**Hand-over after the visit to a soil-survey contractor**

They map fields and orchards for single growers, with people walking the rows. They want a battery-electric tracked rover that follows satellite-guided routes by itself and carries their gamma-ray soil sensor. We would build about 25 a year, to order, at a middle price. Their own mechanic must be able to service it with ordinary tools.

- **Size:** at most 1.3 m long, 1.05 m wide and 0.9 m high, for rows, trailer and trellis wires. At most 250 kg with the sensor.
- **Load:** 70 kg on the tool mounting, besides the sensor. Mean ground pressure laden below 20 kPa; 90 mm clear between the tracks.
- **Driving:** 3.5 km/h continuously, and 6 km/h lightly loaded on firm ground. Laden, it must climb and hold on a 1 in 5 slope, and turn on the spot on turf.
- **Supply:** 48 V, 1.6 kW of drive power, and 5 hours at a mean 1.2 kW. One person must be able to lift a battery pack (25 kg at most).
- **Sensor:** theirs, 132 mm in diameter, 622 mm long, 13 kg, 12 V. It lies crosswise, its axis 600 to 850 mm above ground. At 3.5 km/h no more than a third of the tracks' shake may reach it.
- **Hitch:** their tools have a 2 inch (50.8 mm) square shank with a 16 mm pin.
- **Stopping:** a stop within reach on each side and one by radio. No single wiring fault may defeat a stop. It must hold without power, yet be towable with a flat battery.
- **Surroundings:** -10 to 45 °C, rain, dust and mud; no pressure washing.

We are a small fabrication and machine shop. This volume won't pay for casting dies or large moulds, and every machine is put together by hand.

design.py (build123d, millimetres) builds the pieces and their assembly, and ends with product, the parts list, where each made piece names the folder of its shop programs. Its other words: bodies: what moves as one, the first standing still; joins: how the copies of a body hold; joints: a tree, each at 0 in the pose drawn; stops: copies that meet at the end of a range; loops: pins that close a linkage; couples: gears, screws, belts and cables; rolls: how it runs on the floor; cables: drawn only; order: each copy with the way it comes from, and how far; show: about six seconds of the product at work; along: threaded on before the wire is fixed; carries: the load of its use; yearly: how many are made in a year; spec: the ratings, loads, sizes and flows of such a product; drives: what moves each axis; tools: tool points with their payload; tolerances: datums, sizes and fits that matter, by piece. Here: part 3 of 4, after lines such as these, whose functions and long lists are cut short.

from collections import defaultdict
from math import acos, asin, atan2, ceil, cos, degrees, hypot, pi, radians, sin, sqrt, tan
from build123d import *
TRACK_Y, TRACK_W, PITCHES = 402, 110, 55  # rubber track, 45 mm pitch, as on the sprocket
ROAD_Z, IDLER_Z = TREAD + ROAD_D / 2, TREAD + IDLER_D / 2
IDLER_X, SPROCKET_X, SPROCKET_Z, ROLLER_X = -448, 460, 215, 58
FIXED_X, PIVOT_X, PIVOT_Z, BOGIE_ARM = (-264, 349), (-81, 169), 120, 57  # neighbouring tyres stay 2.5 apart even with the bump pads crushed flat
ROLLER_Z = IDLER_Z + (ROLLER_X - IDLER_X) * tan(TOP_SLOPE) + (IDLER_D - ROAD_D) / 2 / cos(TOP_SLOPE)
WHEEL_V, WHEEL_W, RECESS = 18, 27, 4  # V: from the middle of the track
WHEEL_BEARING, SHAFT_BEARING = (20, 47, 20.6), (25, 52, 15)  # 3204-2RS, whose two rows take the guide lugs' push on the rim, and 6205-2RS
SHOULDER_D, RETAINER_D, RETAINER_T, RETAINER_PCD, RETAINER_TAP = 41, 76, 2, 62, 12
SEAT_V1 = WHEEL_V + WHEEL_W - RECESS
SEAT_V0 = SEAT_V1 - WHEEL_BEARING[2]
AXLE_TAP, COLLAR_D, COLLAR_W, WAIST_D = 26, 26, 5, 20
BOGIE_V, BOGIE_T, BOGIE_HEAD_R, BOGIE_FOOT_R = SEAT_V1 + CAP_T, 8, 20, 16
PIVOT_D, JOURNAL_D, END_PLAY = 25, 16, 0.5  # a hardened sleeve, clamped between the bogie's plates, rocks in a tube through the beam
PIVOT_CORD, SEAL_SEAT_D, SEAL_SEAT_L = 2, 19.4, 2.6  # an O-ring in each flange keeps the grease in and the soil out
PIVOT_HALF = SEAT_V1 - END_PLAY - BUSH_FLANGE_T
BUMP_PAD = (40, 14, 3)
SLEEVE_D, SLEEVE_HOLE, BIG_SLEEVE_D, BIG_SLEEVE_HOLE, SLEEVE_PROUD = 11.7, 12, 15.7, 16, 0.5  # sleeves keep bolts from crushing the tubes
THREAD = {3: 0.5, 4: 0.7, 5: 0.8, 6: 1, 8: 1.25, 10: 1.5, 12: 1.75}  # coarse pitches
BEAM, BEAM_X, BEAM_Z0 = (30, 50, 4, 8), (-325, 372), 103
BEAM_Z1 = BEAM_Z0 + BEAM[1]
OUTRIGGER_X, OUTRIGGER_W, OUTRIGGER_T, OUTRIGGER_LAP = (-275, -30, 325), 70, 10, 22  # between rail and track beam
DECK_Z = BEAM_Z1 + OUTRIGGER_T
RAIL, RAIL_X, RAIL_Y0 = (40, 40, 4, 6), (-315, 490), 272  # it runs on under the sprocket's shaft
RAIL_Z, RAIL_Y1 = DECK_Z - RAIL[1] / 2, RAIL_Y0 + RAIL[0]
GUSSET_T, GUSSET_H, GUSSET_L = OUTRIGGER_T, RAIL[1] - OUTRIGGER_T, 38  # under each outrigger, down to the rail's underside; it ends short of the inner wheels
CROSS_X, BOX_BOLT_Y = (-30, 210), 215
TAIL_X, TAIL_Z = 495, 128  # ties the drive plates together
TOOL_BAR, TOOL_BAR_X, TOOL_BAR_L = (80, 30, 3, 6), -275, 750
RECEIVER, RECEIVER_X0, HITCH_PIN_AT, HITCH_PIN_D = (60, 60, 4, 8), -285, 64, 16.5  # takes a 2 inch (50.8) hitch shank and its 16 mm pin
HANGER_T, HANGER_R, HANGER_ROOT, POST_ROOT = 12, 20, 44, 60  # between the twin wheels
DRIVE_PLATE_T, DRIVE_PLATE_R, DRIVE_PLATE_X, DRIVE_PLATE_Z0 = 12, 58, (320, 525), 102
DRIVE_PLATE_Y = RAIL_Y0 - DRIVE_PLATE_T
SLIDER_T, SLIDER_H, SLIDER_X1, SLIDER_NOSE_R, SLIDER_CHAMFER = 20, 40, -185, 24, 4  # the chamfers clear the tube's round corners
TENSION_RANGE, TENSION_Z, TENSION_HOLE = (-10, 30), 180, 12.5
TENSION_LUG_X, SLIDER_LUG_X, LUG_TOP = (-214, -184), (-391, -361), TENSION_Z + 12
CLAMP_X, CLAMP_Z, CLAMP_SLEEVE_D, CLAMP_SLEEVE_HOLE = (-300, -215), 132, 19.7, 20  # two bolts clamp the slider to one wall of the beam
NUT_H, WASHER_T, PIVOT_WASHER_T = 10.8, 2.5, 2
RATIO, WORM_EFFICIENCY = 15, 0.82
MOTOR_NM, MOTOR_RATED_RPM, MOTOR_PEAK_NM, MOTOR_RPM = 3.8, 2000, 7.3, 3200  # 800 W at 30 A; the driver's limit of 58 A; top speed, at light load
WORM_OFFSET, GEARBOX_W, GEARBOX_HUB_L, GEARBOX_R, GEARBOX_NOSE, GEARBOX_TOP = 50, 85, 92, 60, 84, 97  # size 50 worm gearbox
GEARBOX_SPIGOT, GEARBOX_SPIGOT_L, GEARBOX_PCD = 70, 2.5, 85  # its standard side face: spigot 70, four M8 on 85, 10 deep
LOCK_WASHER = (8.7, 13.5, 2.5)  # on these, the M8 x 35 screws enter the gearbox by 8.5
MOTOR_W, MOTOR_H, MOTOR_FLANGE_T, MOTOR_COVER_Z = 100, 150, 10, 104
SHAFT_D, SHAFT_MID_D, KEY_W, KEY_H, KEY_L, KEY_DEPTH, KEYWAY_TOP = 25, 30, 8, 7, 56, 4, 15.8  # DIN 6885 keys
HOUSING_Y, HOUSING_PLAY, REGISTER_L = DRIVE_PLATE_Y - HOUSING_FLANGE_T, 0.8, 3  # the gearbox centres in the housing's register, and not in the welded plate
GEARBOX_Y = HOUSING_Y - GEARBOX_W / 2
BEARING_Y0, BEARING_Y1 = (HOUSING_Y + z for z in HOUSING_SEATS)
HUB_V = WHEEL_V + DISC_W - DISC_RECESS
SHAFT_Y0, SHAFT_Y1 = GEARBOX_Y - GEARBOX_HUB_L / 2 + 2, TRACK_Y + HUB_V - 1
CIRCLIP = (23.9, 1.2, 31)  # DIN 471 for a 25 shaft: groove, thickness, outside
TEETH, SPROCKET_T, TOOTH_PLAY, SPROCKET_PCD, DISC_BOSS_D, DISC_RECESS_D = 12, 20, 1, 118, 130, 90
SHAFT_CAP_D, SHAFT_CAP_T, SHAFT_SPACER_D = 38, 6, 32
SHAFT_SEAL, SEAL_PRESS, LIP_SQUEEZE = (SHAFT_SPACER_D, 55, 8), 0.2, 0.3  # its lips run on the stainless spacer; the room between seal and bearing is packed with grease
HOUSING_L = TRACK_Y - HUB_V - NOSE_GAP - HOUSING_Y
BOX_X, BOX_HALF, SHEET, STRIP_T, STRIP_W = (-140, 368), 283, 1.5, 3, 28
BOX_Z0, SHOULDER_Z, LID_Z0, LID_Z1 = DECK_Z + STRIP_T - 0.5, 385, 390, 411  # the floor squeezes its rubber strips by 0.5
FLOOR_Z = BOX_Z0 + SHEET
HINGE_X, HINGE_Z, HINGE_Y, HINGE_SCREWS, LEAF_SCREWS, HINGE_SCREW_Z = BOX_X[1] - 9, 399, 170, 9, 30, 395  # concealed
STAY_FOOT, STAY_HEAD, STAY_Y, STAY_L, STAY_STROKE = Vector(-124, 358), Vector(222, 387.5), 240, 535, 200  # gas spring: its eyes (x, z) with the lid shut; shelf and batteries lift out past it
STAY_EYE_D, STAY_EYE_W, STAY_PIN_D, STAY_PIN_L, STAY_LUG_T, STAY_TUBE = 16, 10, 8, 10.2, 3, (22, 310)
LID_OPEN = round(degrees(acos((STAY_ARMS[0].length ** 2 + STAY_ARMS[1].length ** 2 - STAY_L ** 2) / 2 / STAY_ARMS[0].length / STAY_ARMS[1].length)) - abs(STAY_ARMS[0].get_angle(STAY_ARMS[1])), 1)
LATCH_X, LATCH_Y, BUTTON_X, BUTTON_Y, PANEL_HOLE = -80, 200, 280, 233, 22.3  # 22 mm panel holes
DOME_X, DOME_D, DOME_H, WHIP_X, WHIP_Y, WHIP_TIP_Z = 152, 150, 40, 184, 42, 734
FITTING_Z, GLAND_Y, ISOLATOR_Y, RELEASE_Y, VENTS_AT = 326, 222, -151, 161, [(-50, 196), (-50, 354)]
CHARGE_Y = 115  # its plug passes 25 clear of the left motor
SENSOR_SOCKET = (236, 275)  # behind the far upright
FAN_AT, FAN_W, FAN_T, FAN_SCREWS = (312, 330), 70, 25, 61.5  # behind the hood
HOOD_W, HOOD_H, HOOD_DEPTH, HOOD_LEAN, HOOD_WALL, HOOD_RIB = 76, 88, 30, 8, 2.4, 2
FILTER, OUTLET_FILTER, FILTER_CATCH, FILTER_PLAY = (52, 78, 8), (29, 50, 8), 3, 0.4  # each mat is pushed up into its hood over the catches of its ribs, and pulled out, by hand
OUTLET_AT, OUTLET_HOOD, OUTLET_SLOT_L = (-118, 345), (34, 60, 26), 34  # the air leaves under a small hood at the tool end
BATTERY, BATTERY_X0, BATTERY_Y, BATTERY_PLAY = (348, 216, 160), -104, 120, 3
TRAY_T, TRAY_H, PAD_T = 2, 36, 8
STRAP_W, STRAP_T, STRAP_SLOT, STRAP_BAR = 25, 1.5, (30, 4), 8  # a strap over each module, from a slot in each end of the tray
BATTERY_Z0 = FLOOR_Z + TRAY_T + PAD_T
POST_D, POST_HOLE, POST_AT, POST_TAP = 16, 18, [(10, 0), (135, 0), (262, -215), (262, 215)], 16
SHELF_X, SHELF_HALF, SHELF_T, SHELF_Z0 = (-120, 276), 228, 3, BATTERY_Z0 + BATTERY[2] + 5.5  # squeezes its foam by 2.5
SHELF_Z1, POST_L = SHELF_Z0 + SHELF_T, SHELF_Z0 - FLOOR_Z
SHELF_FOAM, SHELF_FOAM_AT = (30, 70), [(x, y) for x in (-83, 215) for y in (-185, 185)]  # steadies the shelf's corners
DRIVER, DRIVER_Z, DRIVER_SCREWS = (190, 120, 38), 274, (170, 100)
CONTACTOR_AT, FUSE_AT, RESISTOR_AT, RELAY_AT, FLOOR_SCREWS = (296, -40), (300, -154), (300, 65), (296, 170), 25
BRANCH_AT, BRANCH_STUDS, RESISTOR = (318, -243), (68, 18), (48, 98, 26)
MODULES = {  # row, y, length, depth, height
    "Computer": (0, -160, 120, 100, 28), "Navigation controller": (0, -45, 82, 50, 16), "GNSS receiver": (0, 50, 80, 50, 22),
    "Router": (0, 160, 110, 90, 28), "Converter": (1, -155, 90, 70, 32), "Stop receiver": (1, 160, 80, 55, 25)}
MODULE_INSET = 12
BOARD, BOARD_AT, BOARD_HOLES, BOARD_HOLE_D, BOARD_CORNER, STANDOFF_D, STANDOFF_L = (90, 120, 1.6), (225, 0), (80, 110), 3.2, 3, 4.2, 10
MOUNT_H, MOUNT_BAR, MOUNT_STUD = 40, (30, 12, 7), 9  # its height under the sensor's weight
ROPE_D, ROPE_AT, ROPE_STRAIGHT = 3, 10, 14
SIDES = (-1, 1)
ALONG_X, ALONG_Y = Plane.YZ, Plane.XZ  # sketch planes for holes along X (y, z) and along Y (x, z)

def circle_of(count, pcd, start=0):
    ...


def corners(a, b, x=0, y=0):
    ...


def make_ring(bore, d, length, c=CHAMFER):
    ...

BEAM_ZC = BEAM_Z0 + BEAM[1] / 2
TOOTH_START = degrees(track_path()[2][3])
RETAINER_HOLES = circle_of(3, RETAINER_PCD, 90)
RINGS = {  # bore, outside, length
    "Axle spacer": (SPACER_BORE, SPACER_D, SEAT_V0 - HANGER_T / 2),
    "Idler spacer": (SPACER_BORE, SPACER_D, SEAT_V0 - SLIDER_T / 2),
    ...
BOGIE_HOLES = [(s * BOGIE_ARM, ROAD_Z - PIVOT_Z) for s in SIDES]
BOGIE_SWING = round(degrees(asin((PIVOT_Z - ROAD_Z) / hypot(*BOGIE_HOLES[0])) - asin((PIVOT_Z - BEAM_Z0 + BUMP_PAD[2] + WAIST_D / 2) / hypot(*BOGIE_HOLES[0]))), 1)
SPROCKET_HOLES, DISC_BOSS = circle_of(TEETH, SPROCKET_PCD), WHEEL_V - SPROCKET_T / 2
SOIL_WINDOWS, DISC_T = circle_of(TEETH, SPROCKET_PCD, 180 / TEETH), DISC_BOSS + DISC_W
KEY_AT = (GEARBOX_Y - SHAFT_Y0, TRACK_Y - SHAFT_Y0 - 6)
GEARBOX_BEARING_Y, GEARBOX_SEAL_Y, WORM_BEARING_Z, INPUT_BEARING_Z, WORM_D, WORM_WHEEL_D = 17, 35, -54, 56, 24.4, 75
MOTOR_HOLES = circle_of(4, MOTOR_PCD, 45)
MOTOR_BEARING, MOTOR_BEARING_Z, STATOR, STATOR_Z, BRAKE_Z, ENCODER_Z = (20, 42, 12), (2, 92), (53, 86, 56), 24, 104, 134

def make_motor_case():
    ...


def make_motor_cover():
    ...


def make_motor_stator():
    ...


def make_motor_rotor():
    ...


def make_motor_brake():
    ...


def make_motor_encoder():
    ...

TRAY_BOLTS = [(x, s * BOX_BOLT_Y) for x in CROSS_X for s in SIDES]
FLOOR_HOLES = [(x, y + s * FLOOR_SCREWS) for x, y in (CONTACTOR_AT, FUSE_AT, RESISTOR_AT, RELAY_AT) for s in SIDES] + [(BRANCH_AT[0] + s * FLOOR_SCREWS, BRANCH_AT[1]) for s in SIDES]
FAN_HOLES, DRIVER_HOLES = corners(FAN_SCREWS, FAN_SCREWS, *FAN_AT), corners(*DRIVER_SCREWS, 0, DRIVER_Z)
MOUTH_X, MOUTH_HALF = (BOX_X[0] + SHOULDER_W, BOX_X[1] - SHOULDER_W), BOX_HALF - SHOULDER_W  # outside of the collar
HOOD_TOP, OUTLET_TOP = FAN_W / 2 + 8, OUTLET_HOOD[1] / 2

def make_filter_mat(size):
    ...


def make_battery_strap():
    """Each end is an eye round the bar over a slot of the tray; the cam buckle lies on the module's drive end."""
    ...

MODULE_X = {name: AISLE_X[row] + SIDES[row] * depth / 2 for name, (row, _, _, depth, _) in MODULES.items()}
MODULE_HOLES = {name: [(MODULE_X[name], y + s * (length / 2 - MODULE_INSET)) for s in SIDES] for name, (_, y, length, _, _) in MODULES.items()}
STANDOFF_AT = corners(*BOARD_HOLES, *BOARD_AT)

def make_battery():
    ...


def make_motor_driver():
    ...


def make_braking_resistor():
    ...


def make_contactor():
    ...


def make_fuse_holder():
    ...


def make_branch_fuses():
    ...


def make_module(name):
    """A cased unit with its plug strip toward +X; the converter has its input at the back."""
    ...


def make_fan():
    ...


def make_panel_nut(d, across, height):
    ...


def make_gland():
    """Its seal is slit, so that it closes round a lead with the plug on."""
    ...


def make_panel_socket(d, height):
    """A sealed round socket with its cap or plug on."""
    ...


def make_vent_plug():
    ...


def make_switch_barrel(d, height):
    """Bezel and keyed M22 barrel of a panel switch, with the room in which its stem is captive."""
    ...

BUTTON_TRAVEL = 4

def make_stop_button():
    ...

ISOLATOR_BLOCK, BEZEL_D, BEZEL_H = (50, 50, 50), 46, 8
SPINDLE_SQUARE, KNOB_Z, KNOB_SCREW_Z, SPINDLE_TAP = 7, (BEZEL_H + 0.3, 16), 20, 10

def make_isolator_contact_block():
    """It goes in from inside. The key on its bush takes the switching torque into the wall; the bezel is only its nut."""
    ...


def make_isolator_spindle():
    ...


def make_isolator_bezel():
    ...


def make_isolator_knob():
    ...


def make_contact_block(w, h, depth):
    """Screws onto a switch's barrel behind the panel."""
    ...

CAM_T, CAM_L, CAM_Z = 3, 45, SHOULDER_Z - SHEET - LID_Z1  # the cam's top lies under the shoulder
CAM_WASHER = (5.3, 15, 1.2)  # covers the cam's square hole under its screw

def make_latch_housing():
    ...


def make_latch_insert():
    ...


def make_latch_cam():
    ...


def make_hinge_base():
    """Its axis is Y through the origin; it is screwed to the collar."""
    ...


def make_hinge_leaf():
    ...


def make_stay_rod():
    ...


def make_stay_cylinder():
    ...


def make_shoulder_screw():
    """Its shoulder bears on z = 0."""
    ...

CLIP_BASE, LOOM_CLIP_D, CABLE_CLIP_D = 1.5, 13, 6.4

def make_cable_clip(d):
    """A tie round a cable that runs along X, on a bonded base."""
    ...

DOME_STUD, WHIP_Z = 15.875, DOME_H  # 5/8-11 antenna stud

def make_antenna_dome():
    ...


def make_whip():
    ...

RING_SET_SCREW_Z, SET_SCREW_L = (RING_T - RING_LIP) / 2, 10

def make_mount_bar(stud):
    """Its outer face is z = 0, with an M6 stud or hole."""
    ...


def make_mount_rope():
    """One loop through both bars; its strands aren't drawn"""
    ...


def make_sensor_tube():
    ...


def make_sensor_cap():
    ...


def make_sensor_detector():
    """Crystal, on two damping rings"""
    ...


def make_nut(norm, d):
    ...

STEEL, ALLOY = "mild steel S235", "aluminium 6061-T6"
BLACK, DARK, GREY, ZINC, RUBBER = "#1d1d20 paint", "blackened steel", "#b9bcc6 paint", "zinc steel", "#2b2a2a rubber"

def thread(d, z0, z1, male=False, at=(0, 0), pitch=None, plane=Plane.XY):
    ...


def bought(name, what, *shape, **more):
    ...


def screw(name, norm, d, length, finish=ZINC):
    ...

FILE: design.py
MOTOR = f"brushless motor 48 V 800 W, {MOTOR_NM} N m at {MOTOR_RATED_RPM} rpm, {MOTOR_RPM} rpm at most, IP65, with 4 N m spring brake, 1024-line encoder and plugged lead"
bought("Motor case", MOTOR, make_motor_case, finish="#17171c paint", material="aluminium 6063-T6", grams=1100)
bought("Motor cover", MOTOR, make_motor_cover, finish="#17171c paint", material="aluminium A380", grams=380)
bought("Motor stator", MOTOR, make_motor_stator, finish="copper", material="electrical steel M270-35A", grams=1650)
bought("Motor rotor", MOTOR, make_motor_rotor, finish="steel", material="steel C45", grams=1200)
bought("Motor bearing", MOTOR, make_ring, *MOTOR_BEARING, 0, finish="steel", material="bearing steel 100Cr6", grams=69)
bought("Motor brake", MOTOR, make_motor_brake, finish="steel", material=STEEL, grams=600)
bought("Motor encoder", MOTOR, make_motor_encoder, finish="green plastic", material="FR4", grams=18)

bought("Battery module", "lithium battery module 25.9 V 150 Ah with protection board, thermistors, 150 A fuse, touch-proof poles and folding handles", make_battery, finish="#27446e plastic", material="PC-ABS V0", grams=23000)
bought("Battery strap", f"webbing strap {STRAP_W} mm with cam buckle, 2.5 kN", make_battery_strap, finish="black fabric", material="fabric", grams=70)
bought("Motor driver", "dual brushless motor driver 100 V 2 x 60 A, with CAN and encoder terminals, brake terminals isolated from its own supply, torque-off input and braking chopper", make_motor_driver, finish="#30343a paint", material=ALLOY, grams=950, threads=[thread(5, 0, 10, at=p) for p in corners(*DRIVER_SCREWS)])
for name, what, grams in (("Contactor", "sealed contactor 150 A 80 V, 12 V 6 W coil, with mirror contact and precharge resistor", 380), ("Charge relay", "sealed relay 50 A 80 V, 12 V 3 W coil with suppressor", 260)):
    bought(name, what, make_contactor, finish="black plastic", material="PA6-GF30 V0", grams=grams, threads=[thread(5, 0, 10, at=(0, s * FLOOR_SCREWS)) for s in SIDES])
bought("Braking resistor", "braking resistor 4.7 ohm, 10 kJ a stop, in an aluminium case with thermal cut-out", make_braking_resistor, finish="aluminium", material=ALLOY, grams=260, threads=[thread(5, 0, 11, at=(0, s * FLOOR_SCREWS)) for s in SIDES])
bought("Main fuse", "fuse 80 A 80 V in a covered holder", make_fuse_holder, finish="#7a1f1f plastic", material="PA6-GF30 V0", grams=150, threads=[thread(5, 0, 11, at=(0, s * FLOOR_SCREWS)) for s in SIDES])
bought("Branch fuses", "fuses 40 A and 10 A 80 V in a covered two-way holder", make_branch_fuses, finish="#7a1f1f plastic", material="PA6-GF30 V0", grams=120, threads=[thread(5, 0, 11, at=(s * FLOOR_SCREWS, 0)) for s in SIDES])
for name, what, finish, grams in (("Computer", "fanless computer 12 V 15 W", "#33363b paint", 700), ("Router", "Wi-Fi and cellular router 12 V 5 W", "#8b9099 paint", 280),
                                  ("GNSS receiver", "RTK GNSS receiver 5 V 1 W", "#b3261e paint", 90), ("Navigation controller", "navigation controller with inertial unit 12 V 3 W", "#d9731a paint", 80),
                                  ("Stop receiver", "remote emergency stop receiver 12 V 1 W, two contacts, antenna socket", "#d8b81c paint", 120), ("Converter", "DC converter 48 V to 12 V 120 W, fused", "aluminium", 420)):
    bought(name, what, make_module, name, finish=finish, material=ALLOY, grams=grams, threads=[thread(4, 0, 9, at=(0, s * (MODULES[name][2] / 2 - MODULE_INSET))) for s in SIDES])
bought("Standoff", f"STANDOFF M3x{STANDOFF_L}", make_ring, 3, STANDOFF_D, STANDOFF_L, 0)
bought("Fan", f"fan {FAN_W} mm 12 V 2 W", make_fan, finish="black plastic", material="PBT-GF30", grams=75)
for name, size in (("Filter mat", FILTER), ("Outlet filter mat", OUTLET_FILTER)):
    bought(name, "open-cell filter mat G3, {} x {} x {}".format(*size), make_filter_mat, size, finish="grey foam", material="foam", grams=1)
FITTING = {"finish": "black plastic", "material": "PA6"}
bought("Cable gland", "split cable gland M25 x 1.5 for plugged leads, IP67", make_gland, grams=20, threads=[thread(25, 0, -10, True, pitch=1.5)], **FITTING)
bought("Gland nut", "gland locknut M25 x 1.5", make_panel_nut, 25, 32, 6, grams=5, threads=[thread(25, 0, 6, pitch=1.5)], **FITTING)
bought("Vent plug", "membrane vent plug M20 x 1.5", make_vent_plug, grams=8, threads=[thread(20, 0, -9, True, pitch=1.5)], **FITTING)
for name, what in (("Charge socket", "charge socket 58.8 V 30 A, two power and four pilot poles, with cap, IP67"), ("Release socket", "brake release socket 12 V 5 A, two power poles and a pilot, for an elbow plug, with cap, IP67")):
    bought(name, what, make_panel_socket, 30, 20, grams=40, threads=[thread(20, 0, -16, True, pitch=1.5)], **FITTING)

bought("Sensor socket", "sensor socket 12 V and data with its keyed plug, IP67", make_panel_socket, 24, 32, grams=35, threads=[thread(20, 0, -16, True, pitch=1.5)], **FITTING)
bought("Fitting nut", "gland locknut M20 x 1.5", make_panel_nut, 20, 26, 6, grams=3, threads=[thread(20, 0, 6, pitch=1.5)], **FITTING)
BUTTON, ISOLATOR, LATCH, HINGE = "emergency stop button, 22 mm, keyed, latching, 40 mm head", "rotary battery isolator 100 A 80 V with detents, on a keyed 22 mm zinc bush", "quarter-turn latch with detents, 22 mm double-D", "concealed enclosure hinge, opens 115 degrees"
bought("Stop button bezel", BUTTON, make_switch_barrel, 29, 12, finish="chrome", material="zinc", grams=35, threads=[thread(22, 0, -16, True, pitch=1)])
bought("Stop button", BUTTON, make_stop_button, finish="#d0202a plastic", material="PC", grams=15)
bought("Stop contact block", "contact block, two normally closed contacts, 6 A", make_contact_block, 36, 30, 44, grams=25, threads=[thread(22, 0, 16, pitch=1)], **FITTING)
bought("Isolator contact block", ISOLATOR, make_isolator_contact_block, grams=220, threads=[thread(22, 0, BEZEL_H - 0.5, True, pitch=1)], **FITTING)
bought("Isolator spindle", ISOLATOR, make_isolator_spindle, finish=ZINC, material="zinc", grams=20, threads=[thread(4, KNOB_Z[1], KNOB_Z[1] - SPINDLE_TAP)])
bought("Isolator bezel", "ring nut M22 x 1 with gasket", make_isolator_bezel, grams=12, threads=[thread(22, 0, BEZEL_H, pitch=1)], **FITTING)
bought("Isolator knob", f"wing knob for a {SPINDLE_SQUARE} mm square", make_isolator_knob, grams=20, **FITTING)
bought("Latch housing", LATCH, make_latch_housing, finish="chrome", material="zinc", grams=40, threads=[thread(22, 0, -18, True, pitch=1.5)])
bought("Latch insert", LATCH, make_latch_insert, finish="chrome", material="zinc", grams=32, threads=[thread(5, CAM_Z - CAM_T + 0.3, CAM_Z + 10)])
bought("Latch nut", "panel nut M22 x 1.5", make_panel_nut, 22, 27, 5, finish=ZINC, material=STEEL, grams=10, threads=[thread(22, 0, 5, pitch=1.5)])
bought("Latch cam", f"quarter-turn cam {CAM_L} mm, 8 mm square", make_latch_cam, finish=ZINC, material=STEEL, grams=21)
bought("Latch washer", "ISO 7093 large washer M5", make_ring, *CAM_WASHER, 0, finish=ZINC, material=STEEL, grams=1.5)
bought("Hinge base", HINGE, make_hinge_base, finish="stainless steel", material="stainless steel 304", grams=60, threads=[thread(4, MOUTH_X[1] - HINGE_X, MOUTH_X[1] - HINGE_X + 9, at=(s * HINGE_SCREWS, HINGE_SCREW_Z - HINGE_Z), plane=ALONG_X) for s in SIDES])
bought("Hinge leaf", HINGE, make_hinge_leaf, finish="stainless steel", material="stainless steel 304", grams=45, threads=[thread(4, 7.5, -1.5, at=(s * LEAF_SCREWS, 0), plane=ALONG_X) for s in SIDES])
STAY = f"gas spring 8/18, 130 N, stroke {STAY_STROKE}, {STAY_L} between eyes"
bought("Stay rod", STAY, make_stay_rod, finish="chrome", material="steel C45", grams=110)
bought("Stay cylinder", STAY, make_stay_cylinder, finish=BLACK, material=STEEL, grams=155)
bought("Stay screw", f"ISO 7379 shoulder screw {STAY_PIN_D} x {STAY_EYE_W}, M6", make_shoulder_screw, finish=DARK, material="alloy steel 42CrMo4", grams=11, threads=[thread(6, 0, -11, True)])
SEALS, SEAL_T, SEAL_LIP = {5: (5.7, 7.4, 10), 6: (6.7, 8.2, 11)}, 1, 1.25  # bore, lip's edge, outside; the screw squeezes the lip by a fifth
for d, (bore, lip, outside) in SEALS.items():
    bought(f"Seal washer M{d}", f"bonded sealing washer M{d}", make_ring, lip, outside, SEAL_T, 0, finish=ZINC, material=STEEL, grams=0.3)
    bought(f"Seal lip M{d}", f"bonded sealing washer M{d}", make_ring, bore, lip, SEAL_LIP, 0, finish="black rubber", material="rubber NBR", grams=0.03)
for name, d in (("Loom clip", LOOM_CLIP_D), ("Cable clip", CABLE_CLIP_D)):
    bought(name, f"adhesive tie base 20 x 20 with its tie, drawn up to {d:g}", make_cable_clip, d, grams=1.5, **FITTING)
bought("Antenna dome", "GNSS and cellular antenna with two ports for whips, 5/8-11 stud", make_antenna_dome, finish="#f3f1ee plastic", material="ASA", grams=450,
       threads=[thread(DOME_STUD, 0, -16, True, pitch=2.309)] + [thread(10, WHIP_Z, WHIP_Z + 9, True, (WHIP_X - DOME_X, s * WHIP_Y), 0.75) for s in SIDES])
bought("Antenna nut", "thin nut 5/8-11", make_panel_nut, DOME_STUD, 24, 9, finish=ZINC, material=STEEL, grams=21, threads=[thread(DOME_STUD, 0, 9, pitch=2.309)])
bought("Whip antenna", "whip antenna 860 to 2500 MHz, for Wi-Fi or the remote stop", make_whip, finish="#f3f1e8 plastic", material="ASA", grams=55, threads=[thread(10, 0, 10, pitch=0.75)])
MOUNT = f"wire-rope isolator 49 x 50, {ROPE_D} mm stainless rope, 3.5 N/mm along and 1.5 across, damping ratio 0.17, M6 stud and hole"
bought("Mount rope", MOUNT, make_mount_rope, finish=DARK, material="stainless steel 304", grams=5)
bought("Mount bar", MOUNT, make_mount_bar, False, finish=DARK, material="stainless steel 304", grams=17, threads=[thread(6, 0, MOUNT_BAR[2])])
bought("Mount stud", MOUNT, make_mount_bar, True, finish=DARK, material="stainless steel 304", grams=21, threads=[thread(6, 0, -MOUNT_STUD, True)])
SENSOR = "gamma-ray soil sensor, 2 litre CsI crystal, 12 V 3 W"
bought("Sensor tube", SENSOR, make_sensor_tube, finish="#2c2a31 paint", material=ALLOY, grams=2000)
bought("Sensor cap", SENSOR, make_sensor_cap, finish="#cfcad6 paint", material=ALLOY, grams=280)
bought("Sensor detector", SENSOR, make_sensor_detector, finish="aluminium", material=ALLOY, grams=10500)

AXLE_SCREW, MAST_SCREW, WHEEL_SCREW, SPROCKET_SCREW, GEARBOX_SCREW, MOTOR_SCREW, MOUNT_SCREW = (f"{n} screw, thread lock" for n in ("Axle", "Mast", "Wheel", "Sprocket", "Gearbox", "Motor", "Mount"))
PANEL_SCREW, POST_SCREW, HINGE_SCREW, MODULE_SCREW, BOARD_SCREW, END_SCREW, SET_SCREW = (f"{n} screw, thread lock" for n in ("Panel", "Post", "Hinge", "Module", "Board", "End", "Ring set"))
screw(AXLE_SCREW, "ISO7380", 10, 30, DARK)
screw("Pivot bolt", "ISO4762", 10, 130)
screw("Clamp bolt", "ISO4762", 10, 45, DARK)
screw(MAST_SCREW, "ISO4762", 8, 20, DARK)
screw(WHEEL_SCREW, "ISO7380", 5, 12)
screw(SPROCKET_SCREW, "ISO7380", 6, 70)
screw(GEARBOX_SCREW, "ISO4762", 8, 35)
screw(MOTOR_SCREW, "ISO4762", 8, 20)
screw("Tension screw", "ISO4017", 12, 200)
screw("Cabinet bolt", "ISO7380", 8, 60)
screw(POST_SCREW, "ISO7380", 6, 16)
screw(PANEL_SCREW, "ISO7380", 5, 12)
screw(MODULE_SCREW, "ISO7380", 4, 10)
screw(HINGE_SCREW, "ISO7380", 4, 8)
screw(BOARD_SCREW, "ISO7380", 3, 6)
screw("Hood screw", "TAPPING", 3.9, 38)
screw("Foot bolt", "ISO7380", 6, 45)
screw("Foot cross bolt", "ISO4762", 5, 100)
screw("Socket bolt", "ISO7380", 10, 75, DARK)
screw("Joint bolt", "ISO4762", 5, 65)
screw("Cradle bolt", "ISO7380", 6, 55)
screw(MOUNT_SCREW, "ISO7380", 6, 10)
screw(END_SCREW, "ISO7380", 4, 12)
screw(SET_SCREW, "ISO4026", 6, SET_SCREW_L)
for d in (5, 6, 8, 10):
    bought(f"Lock nut M{d}", f"ISO7040 M{d}", make_nut, "ISO7040", d, finish=DARK if d == 10 else ZINC)
bought("Jam nut", "ISO4032 M12", make_nut, "ISO4032", 12)

# ================================================================ where each copy stands, what moves with it, and when it goes in
X, Y, Z = Vector(1, 0, 0), Vector(0, 1, 0), Vector(0, 0, 1)
PLACES, BODIES = defaultdict(list), defaultdict(list, frame=[])
JOINS, JOINTS, STOPS, LOOPS, COUPLES, DRIVES, WHEELS, ORDER = [], [], [], [], [], [], [], []
HAND, PIVOT_TUBES = {-1: "right", 1: "left"}, {}
LID_CLIP, SHELF_CLIP, BUTTON_LINK_X, MAST_CLIP_Z = (298, -185), (262, 96), 268, (320, 470)


def at(x, y, z, way=Z, across=None):
    """A place whose own Z points along way."""
    return Plane((x, y, z), x_dir=across or (Y * way.X if abs(way.X) > 0.5 else X), z_dir=way).location


def put(piece, place, body="frame"):
    PLACES[piece].append(place)
    BODIES[body].append(f"{piece}-{len(PLACES[piece])}")
    return BODIES[body][-1]


def fit(steps, copies, way, travel=60):
    """One step of assembly: way is where it comes from, or a list of moves out of its place."""
    copies = [copies] if isinstance(copies, str) else copies
    steps.append({"put": copies, **({"path": [tuple(v) for v in way]} if isinstance(way, list) else {"from": tuple(way), "travel": travel})})
    return copies[0] if len(copies) == 1 else copies


def fit_group(steps, name, inner, way, travel=60):
    steps.append({"group": name, "steps": inner})
    fit(steps, "@" + name, way, travel)


def join(kind, copy, *others):
    JOINS.extend([copy, other, kind] for other in others)


def hinge(name, on, point, axis, **more):
    JOINTS.append({"name": name, "type": "hinge", "on": on, "moves": name, "at": point, "axis": tuple(axis), **more})


def bolted(steps, bolt, nut, points, way, grip, travel, body="frame"):
    """Bolts whose heads bear at points, each with a lock nut on the far side."""
    bolts = fit(steps, [put(bolt, at(*p, way), body) for p in points], way, travel)
    fit(steps, [put(nut, at(*(Vector(p) - way * grip), -way), body) for p in points], -way, 45)
    return bolts


def sealed(steps, screws, d, points, way):
    """Screws through the cabinet's skin, each on a bonded sealing washer."""
    places = [at(*p, way) for p in points]
    for place in places:
        fit(steps, [put(f"Seal washer M{d}", place), put(f"Seal lip M{d}", place * Pos(0, 0, (SEAL_T - SEAL_LIP) / 2))], way, 20)
    fit(steps, [put(screws, place * Pos(0, 0, SEAL_T)) for place in places], way, 25)


def weld_frame():
    """MIG fillet welds in a jig, powder coated as one."""
    rails = {s: put("Rail", at(RAIL_X[0], s * (RAIL_Y0 + RAIL[0] / 2), RAIL_Z)) for s in SIDES}
    fit(ORDER, rails[1], Z)
    crosses = fit(ORDER, [put("Cross tube", at(x, 0, RAIL_Z)) for x in CROSS_X], -Y)
    fit(ORDER, rails[-1], -Y)
    outriggers = {}
    for s in SIDES:  # 4 mm fillets all round; the grooves at the rail's corners are welded full, and dressed flush where the tool bar will lie
        outriggers[s] = fit(ORDER, [put("Outrigger", at(x, s * RAIL_Y1, BEAM_Z1, Z, X * s)) for x in OUTRIGGER_X], Y * s, 120)
        gussets = fit(ORDER, [put("Gusset", at(x - s * GUSSET_T / 2, s * RAIL_Y1, BEAM_Z1, X * s)) for x in OUTRIGGER_X], -Z)
        for outrigger, gusset in zip(outriggers[s], gussets):
            join("weld", rails[s], outrigger, gusset)
            join("weld", outrigger, gusset)
    bar = fit(ORDER, put("Tool bar", at(TOOL_BAR_X, 0, DECK_Z + TOOL_BAR[1] / 2)), Z)
    join("weld", fit(ORDER, put("Receiver", at(RECEIVER_X0, 0, DECK_Z - RECEIVER[1] / 2)), -X, 300), bar, crosses[0])
    plates = {s: put("Drive plate", at(SPROCKET_X, s * (DRIVE_PLATE_Y + DRIVE_PLATE_T / 2) + DRIVE_PLATE_T / 2, SPROCKET_Z, -Y)) for s in SIDES}
    fit(ORDER, list(plates.values()), Z, 120)
    join("weld", fit(ORDER, put("Tail tube", at(TAIL_X, 0, TAIL_Z)), X, 80), *plates.values())
    beams = {}
    for s in SIDES:
        y, steps = s * TRACK_Y, []
        join("weld", rails[s], *crosses, bar, plates[s])
        join("weld", bar, outriggers[s][0])  # along both edges of the outrigger that it lies on
        beams[s] = fit(steps, put("Track beam", at(BEAM_X[0], y, BEAM_ZC)), Z)
        PIVOT_TUBES[s] = fit(steps, [put("Pivot tube", at(x, y - PIVOT_HALF, PIVOT_Z, Y)) for x in PIVOT_X], Y, 90)
        join("weld", beams[s], *PIVOT_TUBES[s])
        join("weld", beams[s], *fit(steps, [put("Wheel hanger", at(x, y - HANGER_T / 2, ROAD_Z, Y)) for x in FIXED_X], -Z))
        join("weld", beams[s], *fit(steps, [put("Roller post", at(ROLLER_X, y + HANGER_T / 2, ROLLER_Z, -Y)), put("Tension lug", at(TENSION_LUG_X[0], y + SLIDER_T / 2, TENSION_Z, -Y))], Z))
        fit_group(ORDER, HAND[s] + " beam", steps, Y * s, 150)
        join("weld", beams[s], *outriggers[s])
    for s in SIDES:  # the plugs grip by soft ribs, drawn as a plain skirt
        for x, way in zip(RAIL_X, (-X, X)):
            join("press", fit(ORDER, put("Rail plug", at(x, s * (RAIL_Y0 + RAIL[0] / 2), RAIL_Z, way)), way, 30), rails[s])
        join("press", fit(ORDER, put("Tool bar plug", at(TOOL_BAR_X, s * TOOL_BAR_L / 2, DECK_Z + TOOL_BAR[1] / 2, Y * s)), Y * s, 30), bar)
        join("press", fit(ORDER, put("Beam plug", at(BEAM_X[1], s * TRACK_Y, BEAM_ZC, X)), X, 30), beams[s])
    return beams, crosses


def mount_wheel(steps, name, kind, x, z, s, way, carrier, spin, path=None):
    """One wheel with its bearing and cap, on the side way of track s."""
    place, axis, inner = at(x, s * TRACK_Y, z, Y * way) * Rot(0, 0, -way * spin - 90), Y * way, []
    wheel = fit(inner, put(kind + " wheel", place * Pos(0, 0, WHEEL_V), name), axis)
    tyre = fit(inner, put(kind + " tyre", place * Pos(0, 0, WHEEL_V), name), axis, 30)
    rings = fit(inner, [put("Wheel bearing outer ring", place * Pos(0, 0, SEAT_V0), name), put("Wheel bearing inner ring", place * Pos(0, 0, SEAT_V0), carrier)], axis, 30)
    fit(inner, put("Bearing retainer", place * Pos(0, 0, SEAT_V1), name), axis, 20)
    fit(inner, [put(WHEEL_SCREW, place * Pos(*p, SEAT_V1 + RETAINER_T), name) for p in RETAINER_HOLES], axis, 20)
    fit_group(steps, name, inner, path or axis)
    fit(steps, put("Axle cap", place * Pos(0, 0, SEAT_V1), carrier), path or axis)
    join("overmould", tyre, wheel)
    join("press", rings[0], wheel)
    hinge(name, carrier, (x, s * TRACK_Y + way * (SEAT_V0 + SEAT_V1) / 2, z), Y)
    WHEELS.append((name, tyre, s))


def mount_station(label, kind, x, z, s, carrier, spin):
    """A twin wheel on a fixed axle."""
    spacer = "Idler spacer" if kind == "Idler" else "Axle spacer"
    fit(ORDER, put("Fixed axle", at(x, s * TRACK_Y, z, Y), carrier), Y * s, 80)
    for way, word in ((s, "outer"), (-s, "inner")):
        path = [Y * way * 26, -Z * 150] if way != s and z == ROAD_Z else None
        fit(ORDER, put(spacer, at(x, s * TRACK_Y + way * (SEAT_V0 - RINGS[spacer][2]), z, Y * way), carrier), Y * way)
        mount_wheel(ORDER, f"{HAND[s]} {word} {label}", kind, x, z, s, way, carrier, spin, path)
        fit(ORDER, put(AXLE_SCREW, at(x, s * TRACK_Y + way * BOGIE_V, z, Y * way), carrier), Y * way)


def mount_bogie(k, s, beam):
    """The pivot bolt clamps both plates to the sleeve, so that sleeve, tube and bushes alone set the end play."""
    name, x0, y = f"{HAND[s]} bogie {k + 1}", PIVOT_X[k], s * TRACK_Y
    pivot = lambda v, way: at(x0, y + way * v, PIVOT_Z, Y * way)
    reach = sqrt(hypot(*BOGIE_HOLES[0]) ** 2 - (PIVOT_Z - BEAM_Z0 + BUMP_PAD[2] + WAIST_D / 2) ** 2)
    pads = fit(ORDER, [put("Bump pad", at(x0 + i * reach, y, BEAM_Z0, -Z)) for i in SIDES], -Z, 20)
    join("glue", beam, *pads)
    for way in SIDES:
        join("press", fit(ORDER, put("Pivot bush", pivot(PIVOT_HALF, way)), Y * way, 25), PIVOT_TUBES[s][k])
        fit(ORDER, put("Pivot seal", pivot(SEAT_V1 - END_PLAY - SEAL_SEAT_L + PIVOT_CORD / 2, way)), Y * way, 15)
    fit(ORDER, put("Pivot sleeve", pivot(-SEAT_V1, s), name), Y * s, 90)
    steps, axles = [], [put("Bogie axle", at(x0 + dx, y, ROAD_Z, Y), name) for dx, _ in BOGIE_HOLES]
    fit(steps, axles, Y)
    for way, word, into in ((s, "outer", steps), (-s, "inner", ORDER)):
        path = [Y * way * 33, -Z * 170] if way != s else None
        for j, (dx, _) in enumerate(BOGIE_HOLES):
            mount_wheel(into, f"{HAND[s]} {word} road wheel {2 + 2 * k + j}", "Road", x0 + dx, ROAD_Z, s, way, name, 50 * j + 80 * k, path)
        if way != s:
            fit(into, put("Axle cap", pivot(SEAT_V1, way), name), path)
        fit(into, put("Bogie plate", at(x0, y + way * (BOGIE_V + BOGIE_T / 2) + BOGIE_T / 2, PIVOT_Z, -Y), name), [Y * way * 27, -Z * 170] if path else Y * way)
        fit(into, [put(AXLE_SCREW, at(x0 + dx, y + way * (BOGIE_V + BOGIE_T), ROAD_Z, Y * way), name) for dx, _ in BOGIE_HOLES], Y * way)
        fit(into, put("Pivot washer", pivot(BOGIE_V + BOGIE_T, way), name), [Y * way * 19, -Z * 170] if path else Y * way)
        face = pivot(BOGIE_V + BOGIE_T + PIVOT_WASHER_T, way)
        if way == s:
            fit(into, put("Pivot bolt", face, name), Y * way, 140)
            fit(into, put("Axle cap", pivot(SEAT_V1, way), name), -Y * way, 130)
            fit_group(ORDER, name, steps, Y * s, 160)
        else:
            fit(into, put("Lock nut M10", face, name), [Y * way * 17, -Z * 170])
    hinge(name, "frame", (x0, y, PIVOT_Z), Y, range=[-BOGIE_SWING, BOGIE_SWING])
    STOPS.extend({"joint": name, "at": -i * BOGIE_SWING, "between": [axle, pad]} for i, axle, pad in zip(SIDES, axles, pads))


def mount_tensioner(s, beam):
    """The screw turns in the fixed lug, between its head and two jammed nuts, and drives the slider out against the track; a third nut locks it, and two bolts then clamp the slider."""
    slide, turn, lock, y = f"{HAND[s]} tension", f"{HAND[s]} tension screw", f"{HAND[s]} tension lock nut", s * TRACK_Y
    lug, nut_x = TENSION_LUG_X[0], SLIDER_LUG_X[1]
    bolt = fit(ORDER, put("Tension screw", at(TENSION_LUG_X[1] + 0.2, y, TENSION_Z, X), turn), [X * 201, Z * 100])
    fit(ORDER, put("Thrust washer", at(lug, y, TENSION_Z, -X), turn), -X, 200)
    collar = [fit(ORDER, put("Jam nut", at(lug - WASHER_T - NUT_H * k, y, TENSION_Z, -X), turn), -X, 200) for k in range(2)]
    nut = fit(ORDER, put("Jam nut", at(nut_x, y, TENSION_Z, X), lock), -X, 60)
    join("glue", fit(ORDER, put("Slider shim", at(CLAMP_X[0], y - SLIDER_T / 2, CLAMP_Z, -Y)), [Y * 2, -X * 150]), beam)
    slider = fit(ORDER, put("Idler slider", at(IDLER_X, y + SLIDER_T / 2, IDLER_Z, -Y), slide), -X, 200)
    fit(ORDER, [put("Clamp sleeve", at(x, y + SLIDER_T / 2, CLAMP_Z, Y)) for x in CLAMP_X], Y, 20)
    clamps = bolted(ORDER, "Clamp bolt", "Lock nut M10", [(x, y + s * BEAM[0] / 2 + SLEEVE_PROUD * (s > 0), CLAMP_Z) for x in CLAMP_X], Y * s, BEAM[0] + SLEEVE_PROUD, 60)
    # the slide's range is what the track is fitted and tensioned within, with the clamp bolts eased; with the track on, its length ends the travel near 0
    JOINTS.append({"name": slide, "type": "slide", "on": "frame", "moves": slide, "at": (BEAM_X[0], y, BEAM_ZC), "axis": tuple(X), "range": TENSION_RANGE})
    backed_off, free = 360 * ceil(TENSION_RANGE[1] / THREAD[12]), round(360 * (lug - WASHER_T - 3 * NUT_H - nut_x) / THREAD[12])
    JOINTS.append({"name": lock, "type": "screw", "on": turn, "moves": lock, "at": (nut_x, y, TENSION_Z), "axis": tuple(X), "pitch": THREAD[12], "range": [0, free]})
    hinge(turn, "frame", (lug, y, TENSION_Z), X, after={lock: backed_off}, holds_by=[nut, slider])
    STOPS.extend([{"joint": lock, "at": 0, "between": [nut, slider]}, {"joint": lock, "at": free, "between": [nut, collar[1]]}])
    COUPLES.append({"follows": slide, "drive": turn, "ratio": -THREAD[12] / 360, "between": [slider, bolt]})
    STOPS.extend({"joint": slide, "at": end, "between": [slider, clamps[0]]} for end in TENSION_RANGE)
    return slide


def mount_drive(s):
    """Motor, worm, wheel, key, shaft, key, sprocket."""
    axis, rotor, out = f"{HAND[s]} track", f"{HAND[s]} motor", Y * s
    along = lambda y, way=s: at(SPROCKET_X, s * y, SPROCKET_Z, Y * way) * Rot(0, 0, -way * TOOTH_START)
    box = at(SPROCKET_X, s * GEARBOX_Y, SPROCKET_Z)
    upright = box * Pos(WORM_OFFSET, 0, 0)
    steps, on_shaft = [], along(SHAFT_Y0)
    shaft = fit(steps, put("Drive shaft", on_shaft, axis), out)
    bearing = lambda y: [put("Shaft bearing outer ring", along(y)), put("Shaft bearing inner ring", along(y), axis)]
    outboard = fit(steps, bearing(BEARING_Y1 - SHAFT_BEARING[2]), out, 120)
    housing = fit(steps, put("Bearing housing", at(SPROCKET_X, s * HOUSING_Y, SPROCKET_Z, out)), -out, 200)
    inboard = fit(steps, bearing(BEARING_Y0), -out, 120)
    fit(steps, put("Circlip", along(BEARING_Y0 - CIRCLIP[1] - 0.3), axis), -out, 100)
    for outer, inner in (outboard, inboard):
        join("press", outer, housing)
        join("press", inner, shaft)
    join("press", fit(steps, put("Shaft seal", along(HOUSING_Y + HOUSING_L - SHAFT_SEAL[2])), out, 100), housing)
    fit(steps, put("Shaft spacer", along(BEARING_Y1), axis), out, 100)
    keys = [on_shaft * at(SHAFT_D / 2 - KEY_DEPTH, 0, z, X, Z) for z in KEY_AT]
    join("press", shaft, *fit(steps, [put("Key", key, axis) for key in keys], Plane(keys[0]).z_dir, 20))  # tapped into their keyways, and shut in by the hubs
    fit_group(ORDER, HAND[s] + " shaft", steps, [-out * 180, Z * 200])

    wheel, worm = put("Worm wheel", along(GEARBOX_Y), axis), put("Worm", upright, rotor)
    fit(ORDER, [put("Gearbox case", box), wheel, worm, put("Worm foot bearing", upright * Pos(0, 0, WORM_BEARING_Z)), put("Worm input bearing", upright * Pos(0, 0, INPUT_BEARING_Z)), put("Worm lip seal", upright * Pos(0, 0, INPUT_BEARING_Z + 17)),
                *[put(piece, along(GEARBOX_Y + i * y, i * s)) for piece, y in (("Gearbox output bearing", GEARBOX_BEARING_Y), ("Gearbox lip seal", GEARBOX_SEAL_Y)) for i in SIDES],
                put("Gearbox cap", along(GEARBOX_Y - GEARBOX_W / 2 - GEARBOX_SPIGOT_L, -s))], [-out * 95, Z * 200])
    seats = [at(SPROCKET_X + u, s * RAIL_Y0, SPROCKET_Z + v, out) for u, v in circle_of(4, GEARBOX_PCD, 45)]
    fit(ORDER, [put("Gearbox washer", seat) for seat in seats], out, 130)
    fit(ORDER, [put(GEARBOX_SCREW, seat * Pos(0, 0, LOCK_WASHER[2])) for seat in seats], out, 130)

    steps, face = [], along(TRACK_Y + SPROCKET_T / 2)
    fit(steps, put("Inner sprocket disc", along(TRACK_Y - SPROCKET_T / 2, -s), axis), out)
    sprocket = fit(steps, put("Sprocket", along(TRACK_Y - SPROCKET_T / 2), axis), out)
    fit(steps, put("Outer sprocket disc", face, axis), out)
    fit(steps, [put(SPROCKET_SCREW, face * Pos(*p, DISC_T), axis) for p in SPROCKET_HOLES], out, 90)
    fit_group(ORDER, HAND[s] + " sprocket", steps, out, 120)
    fit(ORDER, put("Shaft cap", along(TRACK_Y + HUB_V), axis), out)
    fit(ORDER, put(AXLE_SCREW, along(TRACK_Y + HUB_V + SHAFT_CAP_T), axis), out)

    flange = upright * Pos(0, 0, GEARBOX_TOP)
    pair = [put("Motor stator", flange * Pos(0, 0, STATOR_Z)), put("Motor rotor", flange, rotor)]
    fit(ORDER, [put("Motor case", flange), *pair, put("Motor cover", flange * Pos(0, 0, MOTOR_COVER_Z)), put("Motor brake", flange * Pos(0, 0, BRAKE_Z)), put("Motor encoder", flange * Pos(0, 0, ENCODER_Z)),
                *[put("Motor bearing", flange * Pos(0, 0, z)) for z in MOTOR_BEARING_Z]], Z)
    fit(ORDER, [put(MOTOR_SCREW, flange * Pos(*p, MOTOR_FLANGE_T)) for p in MOTOR_HOLES], Z, 170)
    hinge(axis, "frame", (SPROCKET_X, s * (BEARING_Y0 + BEARING_Y1) / 2, SPROCKET_Z), Y)
    hinge(rotor, "frame", tuple(flange.position), Z)
    COUPLES.append({"follows": rotor, "drive": axis, "ratio": RATIO, "between": [worm, wheel], "unit": True})
    rated, peak = (round(torque * RATIO * WORM_EFFICIENCY) for torque in (MOTOR_NM, MOTOR_PEAK_NM))
    DRIVES.append({"joint": axis, "by": pair, "rated": rated, "peak": peak, "speed": 6 * MOTOR_RPM / RATIO, "brake": True})
    return sprocket


def mount_side(s, beam):
    track, slide = put("Track", at(0, s * TRACK_Y, 0, -Y)), mount_tensioner(s, beam)
    mount_station("idler", "Idler", IDLER_X, IDLER_Z, s, slide, 40)
    for label, x, z, spin in (("road wheel 1", FIXED_X[0], ROAD_Z, 100), ("road wheel 6", FIXED_X[1], ROAD_Z, 30), ("top roller", ROLLER_X, ROLLER_Z, 70)):
        mount_station(label, "Road", x, z, s, "frame", spin)
    for k in range(2):
        mount_bogie(k, s, beam)
    sprocket = mount_drive(s)
    ORDER.append({"put": [track], "in_place": "wound"})  # endless, and worked on from the side with the idler drawn back
    for name, tyre, side in WHEELS:
        if side == s:
            COUPLES.append({"follows": name, "drive": f"{HAND[s]} track", "between": [tyre, sprocket], "belt": track})

def mount_cabinet(crosses):
    for x, cross in zip(CROSS_X, crosses):
        join("glue", fit(ORDER, put("Cabinet strip", at(x, 0, DECK_Z)), Z), cross)
    fit(ORDER, [put("Cabinet sleeve", at(*p, BOX_Z0, -Z)) for p in TRAY_BOLTS], Z)
    steps, (x0, x1) = [], BOX_X
    body = fit(steps, put("Cabinet body", Pos()), Z)
    walls = [fit(steps, put(piece, Pos()), way) for piece, way in (("Tool wall", -X), ("Drive wall", X))]
    join("weld", body, *walls)  # TIG seam welds all round, which also fill the bend reliefs; ground smooth
    ledge = fit(steps, put("Shelf ledge", Pos()), [X * 40, Z * 120])
    join("weld", ledge, walls[0])
    join("weld", fit(steps, put("Stay lug", at(STAY_FOOT.X, STAY_Y + STAY_PIN_L / 2 + STAY_LUG_T, STAY_FOOT.Y, -Y)), [X * 40, Z * 80]), ledge, walls[0])
    fittings = [*[("Cable gland", x1, X, s * GLAND_Y, FITTING_Z) for s in SIDES], *[("Vent plug", x1, X, *p) for p in VENTS_AT],
                ("Charge socket", x1, X, CHARGE_Y, FITTING_Z), ("Release socket", x1, X, RELEASE_Y, FITTING_Z), ("Sensor socket", x0, -X, *SENSOR_SOCKET)]
    for piece, x, way, y, z in fittings:
        fit(steps, put(piece, at(x, y, z, way)), way, 30)
        fit(steps, put("Gland nut" if piece == "Cable gland" else "Fitting nut", at(x - way.X * SHEET, y, z, -way)), [-way * 60, Z * 260])
    place = at(x1, ISOLATOR_Y, FITTING_Z, X)
    pair = fit(steps, [put("Isolator contact block", place), put("Isolator spindle", place, "isolator")], [-X * 50, Z * 150])
    fit(steps, put("Isolator bezel", place), X, 30)
    fit(steps, put("Isolator knob", place, "isolator"), X, 30)
    fit(steps, put(END_SCREW, place * Pos(0, 0, KNOB_SCREW_Z), "isolator"), X, 30)
    hinge("isolator", "frame", tuple(place.position), X, range=[0, 90], holds_by=pair)
    fit(steps, put("Motor driver", at(x1 - SHEET, 0, DRIVER_Z, -X)), [-X * 50, Z * 220])
    sealed(steps, PANEL_SCREW, 5, [(x1, y, z) for y, z in DRIVER_HOLES], X)
    fit(steps, put("Branch fuses", at(*BRANCH_AT, FLOOR_Z)), [-X * 50, Y * 15, Z * 260])
    for piece, p in (("Contactor", CONTACTOR_AT), ("Main fuse", FUSE_AT), ("Braking resistor", RESISTOR_AT), ("Charge relay", RELAY_AT)):
        fit(steps, put(piece, at(*p, FLOOR_Z)), [-X * 30, Z * 260])
    sealed(steps, PANEL_SCREW, 5, [(*p, BOX_Z0) for p in FLOOR_HOLES], -Z)
    for piece, mat, size, (x, z), top in (("Vent hood", "Filter mat", FILTER, FAN_AT, HOOD_TOP), ("Outlet hood", "Outlet filter mat", OUTLET_FILTER, OUTLET_AT, OUTLET_TOP)):
        hood = fit(steps, put(piece, at(x, BOX_HALF, z, Y, -X)), Y)
        join("glue", body, hood)  # on a bead of adhesive sealant
        join("snap", fit(steps, put(mat, at(x, BOX_HALF, z + top - HOOD_WALL - (size[1] + FILTER_PLAY) / 2, Y, -X)), [-Z * HOOD_H, Y * 40]), hood)
    fit(steps, put("Fan", at(FAN_AT[0], BOX_HALF - SHEET, FAN_AT[1], -Y)), [-X * 80, -Y * 60, Z * 120])
    fit(steps, [put("Hood screw", at(x, BOX_HALF - SHEET - FAN_T, z, -Y)) for x, z in FAN_HOLES], [-Y * 42, -X * 30, Z * 120])
    tray = fit(steps, put("Battery tray", at(0, 0, FLOOR_Z)), [Z * 45, X * 3, Z * 220])
    fit(steps, [put("Shelf post", at(*p, SHELF_Z0 - POST_L / 2)) for p in POST_AT], Z, 260)
    sealed(steps, POST_SCREW, 6, [(*p, BOX_Z0) for p in POST_AT], -Z)
    for s in SIDES:
        fit(steps, [put("Hinge base", at(HINGE_X, s * HINGE_Y, HINGE_Z)), put("Hinge leaf", at(HINGE_X, s * HINGE_Y, HINGE_Z), "lid")], Z, 30)
    fit(steps, [put(HINGE_SCREW, at(MOUTH_X[1] - SHEET, s * HINGE_Y + k * HINGE_SCREWS, HINGE_SCREW_Z, -X)) for s in SIDES for k in SIDES], [-X * 15, Z * 30])
    fit_group(ORDER, "cabinet", steps, [-X * 12, Z * 320])
    bolted(ORDER, "Cabinet bolt", "Lock nut M8", [(*p, FLOOR_Z + TRAY_T) for p in TRAY_BOLTS], Z, FLOOR_Z + TRAY_T - DECK_Z + RAIL[1], 320)
    fit(ORDER, put("Battery pad", at(0, 0, FLOOR_Z + TRAY_T)), Z, 260)
    for s in SIDES:
        module = fit(ORDER, put("Battery module", at(BATTERY_X0, s * BATTERY_Y, BATTERY_Z0)), Z, 260)
        strap = put("Battery strap", at(0, s * BATTERY_Y, FLOOR_Z))
        ORDER.append({"put": [strap], "in_place": "tied"})
        join("tie", strap, tray, module)

    steps = []
    shelf = fit(steps, put("Electronics shelf", at(0, 0, SHELF_Z0)), Z)
    join("press", shelf, *fit(steps, [put("Standoff", at(*p, SHELF_Z0)) for p in STANDOFF_AT], -Z, 20))  # self-clinching
    board_z = SHELF_Z0 + STANDOFF_L
    fit(steps, put("Stop board", at(*BOARD_AT, board_z)), Z)
    fit(steps, [put(BOARD_SCREW, at(*p, board_z + BOARD[2])) for p in STANDOFF_AT], Z, 20)
    for name, (row, y, *_) in MODULES.items():
        fit(steps, put(name, at(MODULE_X[name], y, SHELF_Z1, Z, -X * SIDES[row])), Z)
        fit(steps, [put(MODULE_SCREW, at(*p, SHELF_Z0, -Z)) for p in MODULE_HOLES[name]], -Z, 20)
    join("glue", shelf, *fit(steps, [put("Shelf foam", at(*p, SHELF_Z0, -Z)) for p in SHELF_FOAM_AT], -Z, 20))
    join("glue", shelf, fit(steps, put("Loom clip", at(*SHELF_CLIP, SHELF_Z1)), Z))
    fit_group(ORDER, "electronics", steps, [X * 14, Z * 100])
    fit(ORDER, [put(POST_SCREW, at(*p, SHELF_Z1)) for p in POST_AT], Z, 90)


def mount_lid():
    steps, under = [], LID_Z1 - SHEET
    lid = fit(steps, put("Lid", Pos(), "lid"), Z)
    foot, head = (Vector(eye.X, STAY_Y, eye.Y) for eye in (STAY_FOOT, STAY_HEAD))
    along, shoulder = (head - foot).normalized(), Y * STAY_PIN_L / 2
    join("weld", fit(steps, put("Stay bracket", Pos(head - shoulder - Y * STAY_LUG_T), "lid"), -Z), lid)
    join("glue", lid, *fit(steps, [put("Loom clip", at(*LID_CLIP, under, -Z), "lid"), put("Loom clip", at(BUTTON_LINK_X, 0, under, -Z, Y), "lid")], -Z))
    join("glue", fit(steps, put("Lid gasket", at(sum(BOX_X) / 2, 0, under, -Z), "lid"), -Z, 30), lid)
    for s in SIDES:
        name, place = f"{HAND[s]} stop button", at(BUTTON_X, s * BUTTON_Y, LID_Z1)
        pair = fit(steps, [put("Stop button bezel", place, "lid"), put("Stop button", place, name)], Z, 30)
        fit(steps, put("Stop contact block", at(BUTTON_X, s * BUTTON_Y, under, -Z), "lid"), -Z, 30)
        JOINTS.append({"name": name, "type": "slide", "on": "lid", "moves": name, "at": tuple(place.position), "axis": tuple(-Z), "range": [0, BUTTON_TRAVEL], "holds_by": pair})
        STOPS.extend({"joint": name, "at": end, "between": pair} for end in (0, BUTTON_TRAVEL))
        name, place = f"{HAND[s]} latch", at(LATCH_X, s * LATCH_Y, LID_Z1)
        pair = fit(steps, [put("Latch housing", place, "lid"), put("Latch insert", place, name)], Z, 40)
        fit(steps, put("Latch nut", at(LATCH_X, s * LATCH_Y, under, -Z), "lid"), -Z, 40)
        fit(steps, put("Latch cam", place * Pos(0, 0, CAM_Z - CAM_T), name), -Z, 20)
        seat = at(LATCH_X, s * LATCH_Y, LID_Z1 + CAM_Z - CAM_T, -Z)
        fit(steps, put("Latch washer", seat, name), -Z, 20)
        fit(steps, put(PANEL_SCREW, seat * Pos(0, 0, CAM_WASHER[2]), name), -Z, 20)
        hinge(name, "lid", tuple(place.position), Z, range=[0, 90], holds_by=pair)
        STOPS.extend({"joint": name, "at": end, "between": pair} for end in (0, 90))
    fit(steps, put("Antenna dome", at(DOME_X, 0, LID_Z1), "lid"), Z, 30)
    fit(steps, put("Antenna nut", at(DOME_X, 0, under, -Z), "lid"), -Z, 30)
    fit(steps, [put("Whip antenna", at(WHIP_X, s * WHIP_Y, LID_Z1 + WHIP_Z), "lid") for s in SIDES], Z, 30)
    raised = {copy: (0, 0, 200) for step in steps for copy in step["put"]}
    stay = fit(steps, [put("Stay cylinder", at(*head, -along, along.cross(Y)), "stay"), put("Stay rod", at(*foot, along, Y.cross(along)), "stay rod")], -Z, 80)
    fit(steps, put("Stay screw", at(*(head - shoulder), Y), "lid"), [Y * 23, -Z * 60])
    fit(steps, put("Lock nut M6", at(*(head - shoulder - Y * STAY_LUG_T), -Y), "lid"), [-Y * 12, -Z * 60])
    fit_group(ORDER, "lid", steps, [X * 23, Z * 120])
    fit(ORDER, put("Stay screw", at(*(foot + shoulder), -Y)), [-Y * 23, X * 25, Z * 100])
    fit(ORDER, put("Lock nut M6", at(*(foot + shoulder + Y * STAY_LUG_T), Y)), [Y * 9, X * 25, -Y * 12, Z * 100])
    for step in ORDER[-2:]:
        step["aside"] = raised  # the lid is swung open for these two, not lifted
    fit(ORDER, [put(HINGE_SCREW, at(BOX_X[1], s * HINGE_Y + k * LEAF_SCREWS, HINGE_Z, X), "lid") for s in SIDES for k in SIDES], X, 15)
    # the gas spring balances the lid at about 25 degrees and holds it open above that, rather than at any angle
    hinge("lid", "frame", (HINGE_X, 0, HINGE_Z), Y, range=[0, LID_OPEN], holds_by=stay, after={f"{HAND[s]} latch": 90 for s in SIDES})
    hinge("stay rod", "frame", tuple(foot), Y)
    JOINTS.append({"name": "stay", "type": "slide", "on": "stay rod", "moves": "stay", "at": tuple(head), "axis": tuple(along), "range": [0, round(STAY_L - (head - foot).length, 1)]})
    LOOPS.append({"between": ["stay", "lid"], "at": tuple(head), "axis": tuple(Y)})
    STOPS.append({"joint": "lid", "at": LID_OPEN, "between": stay})
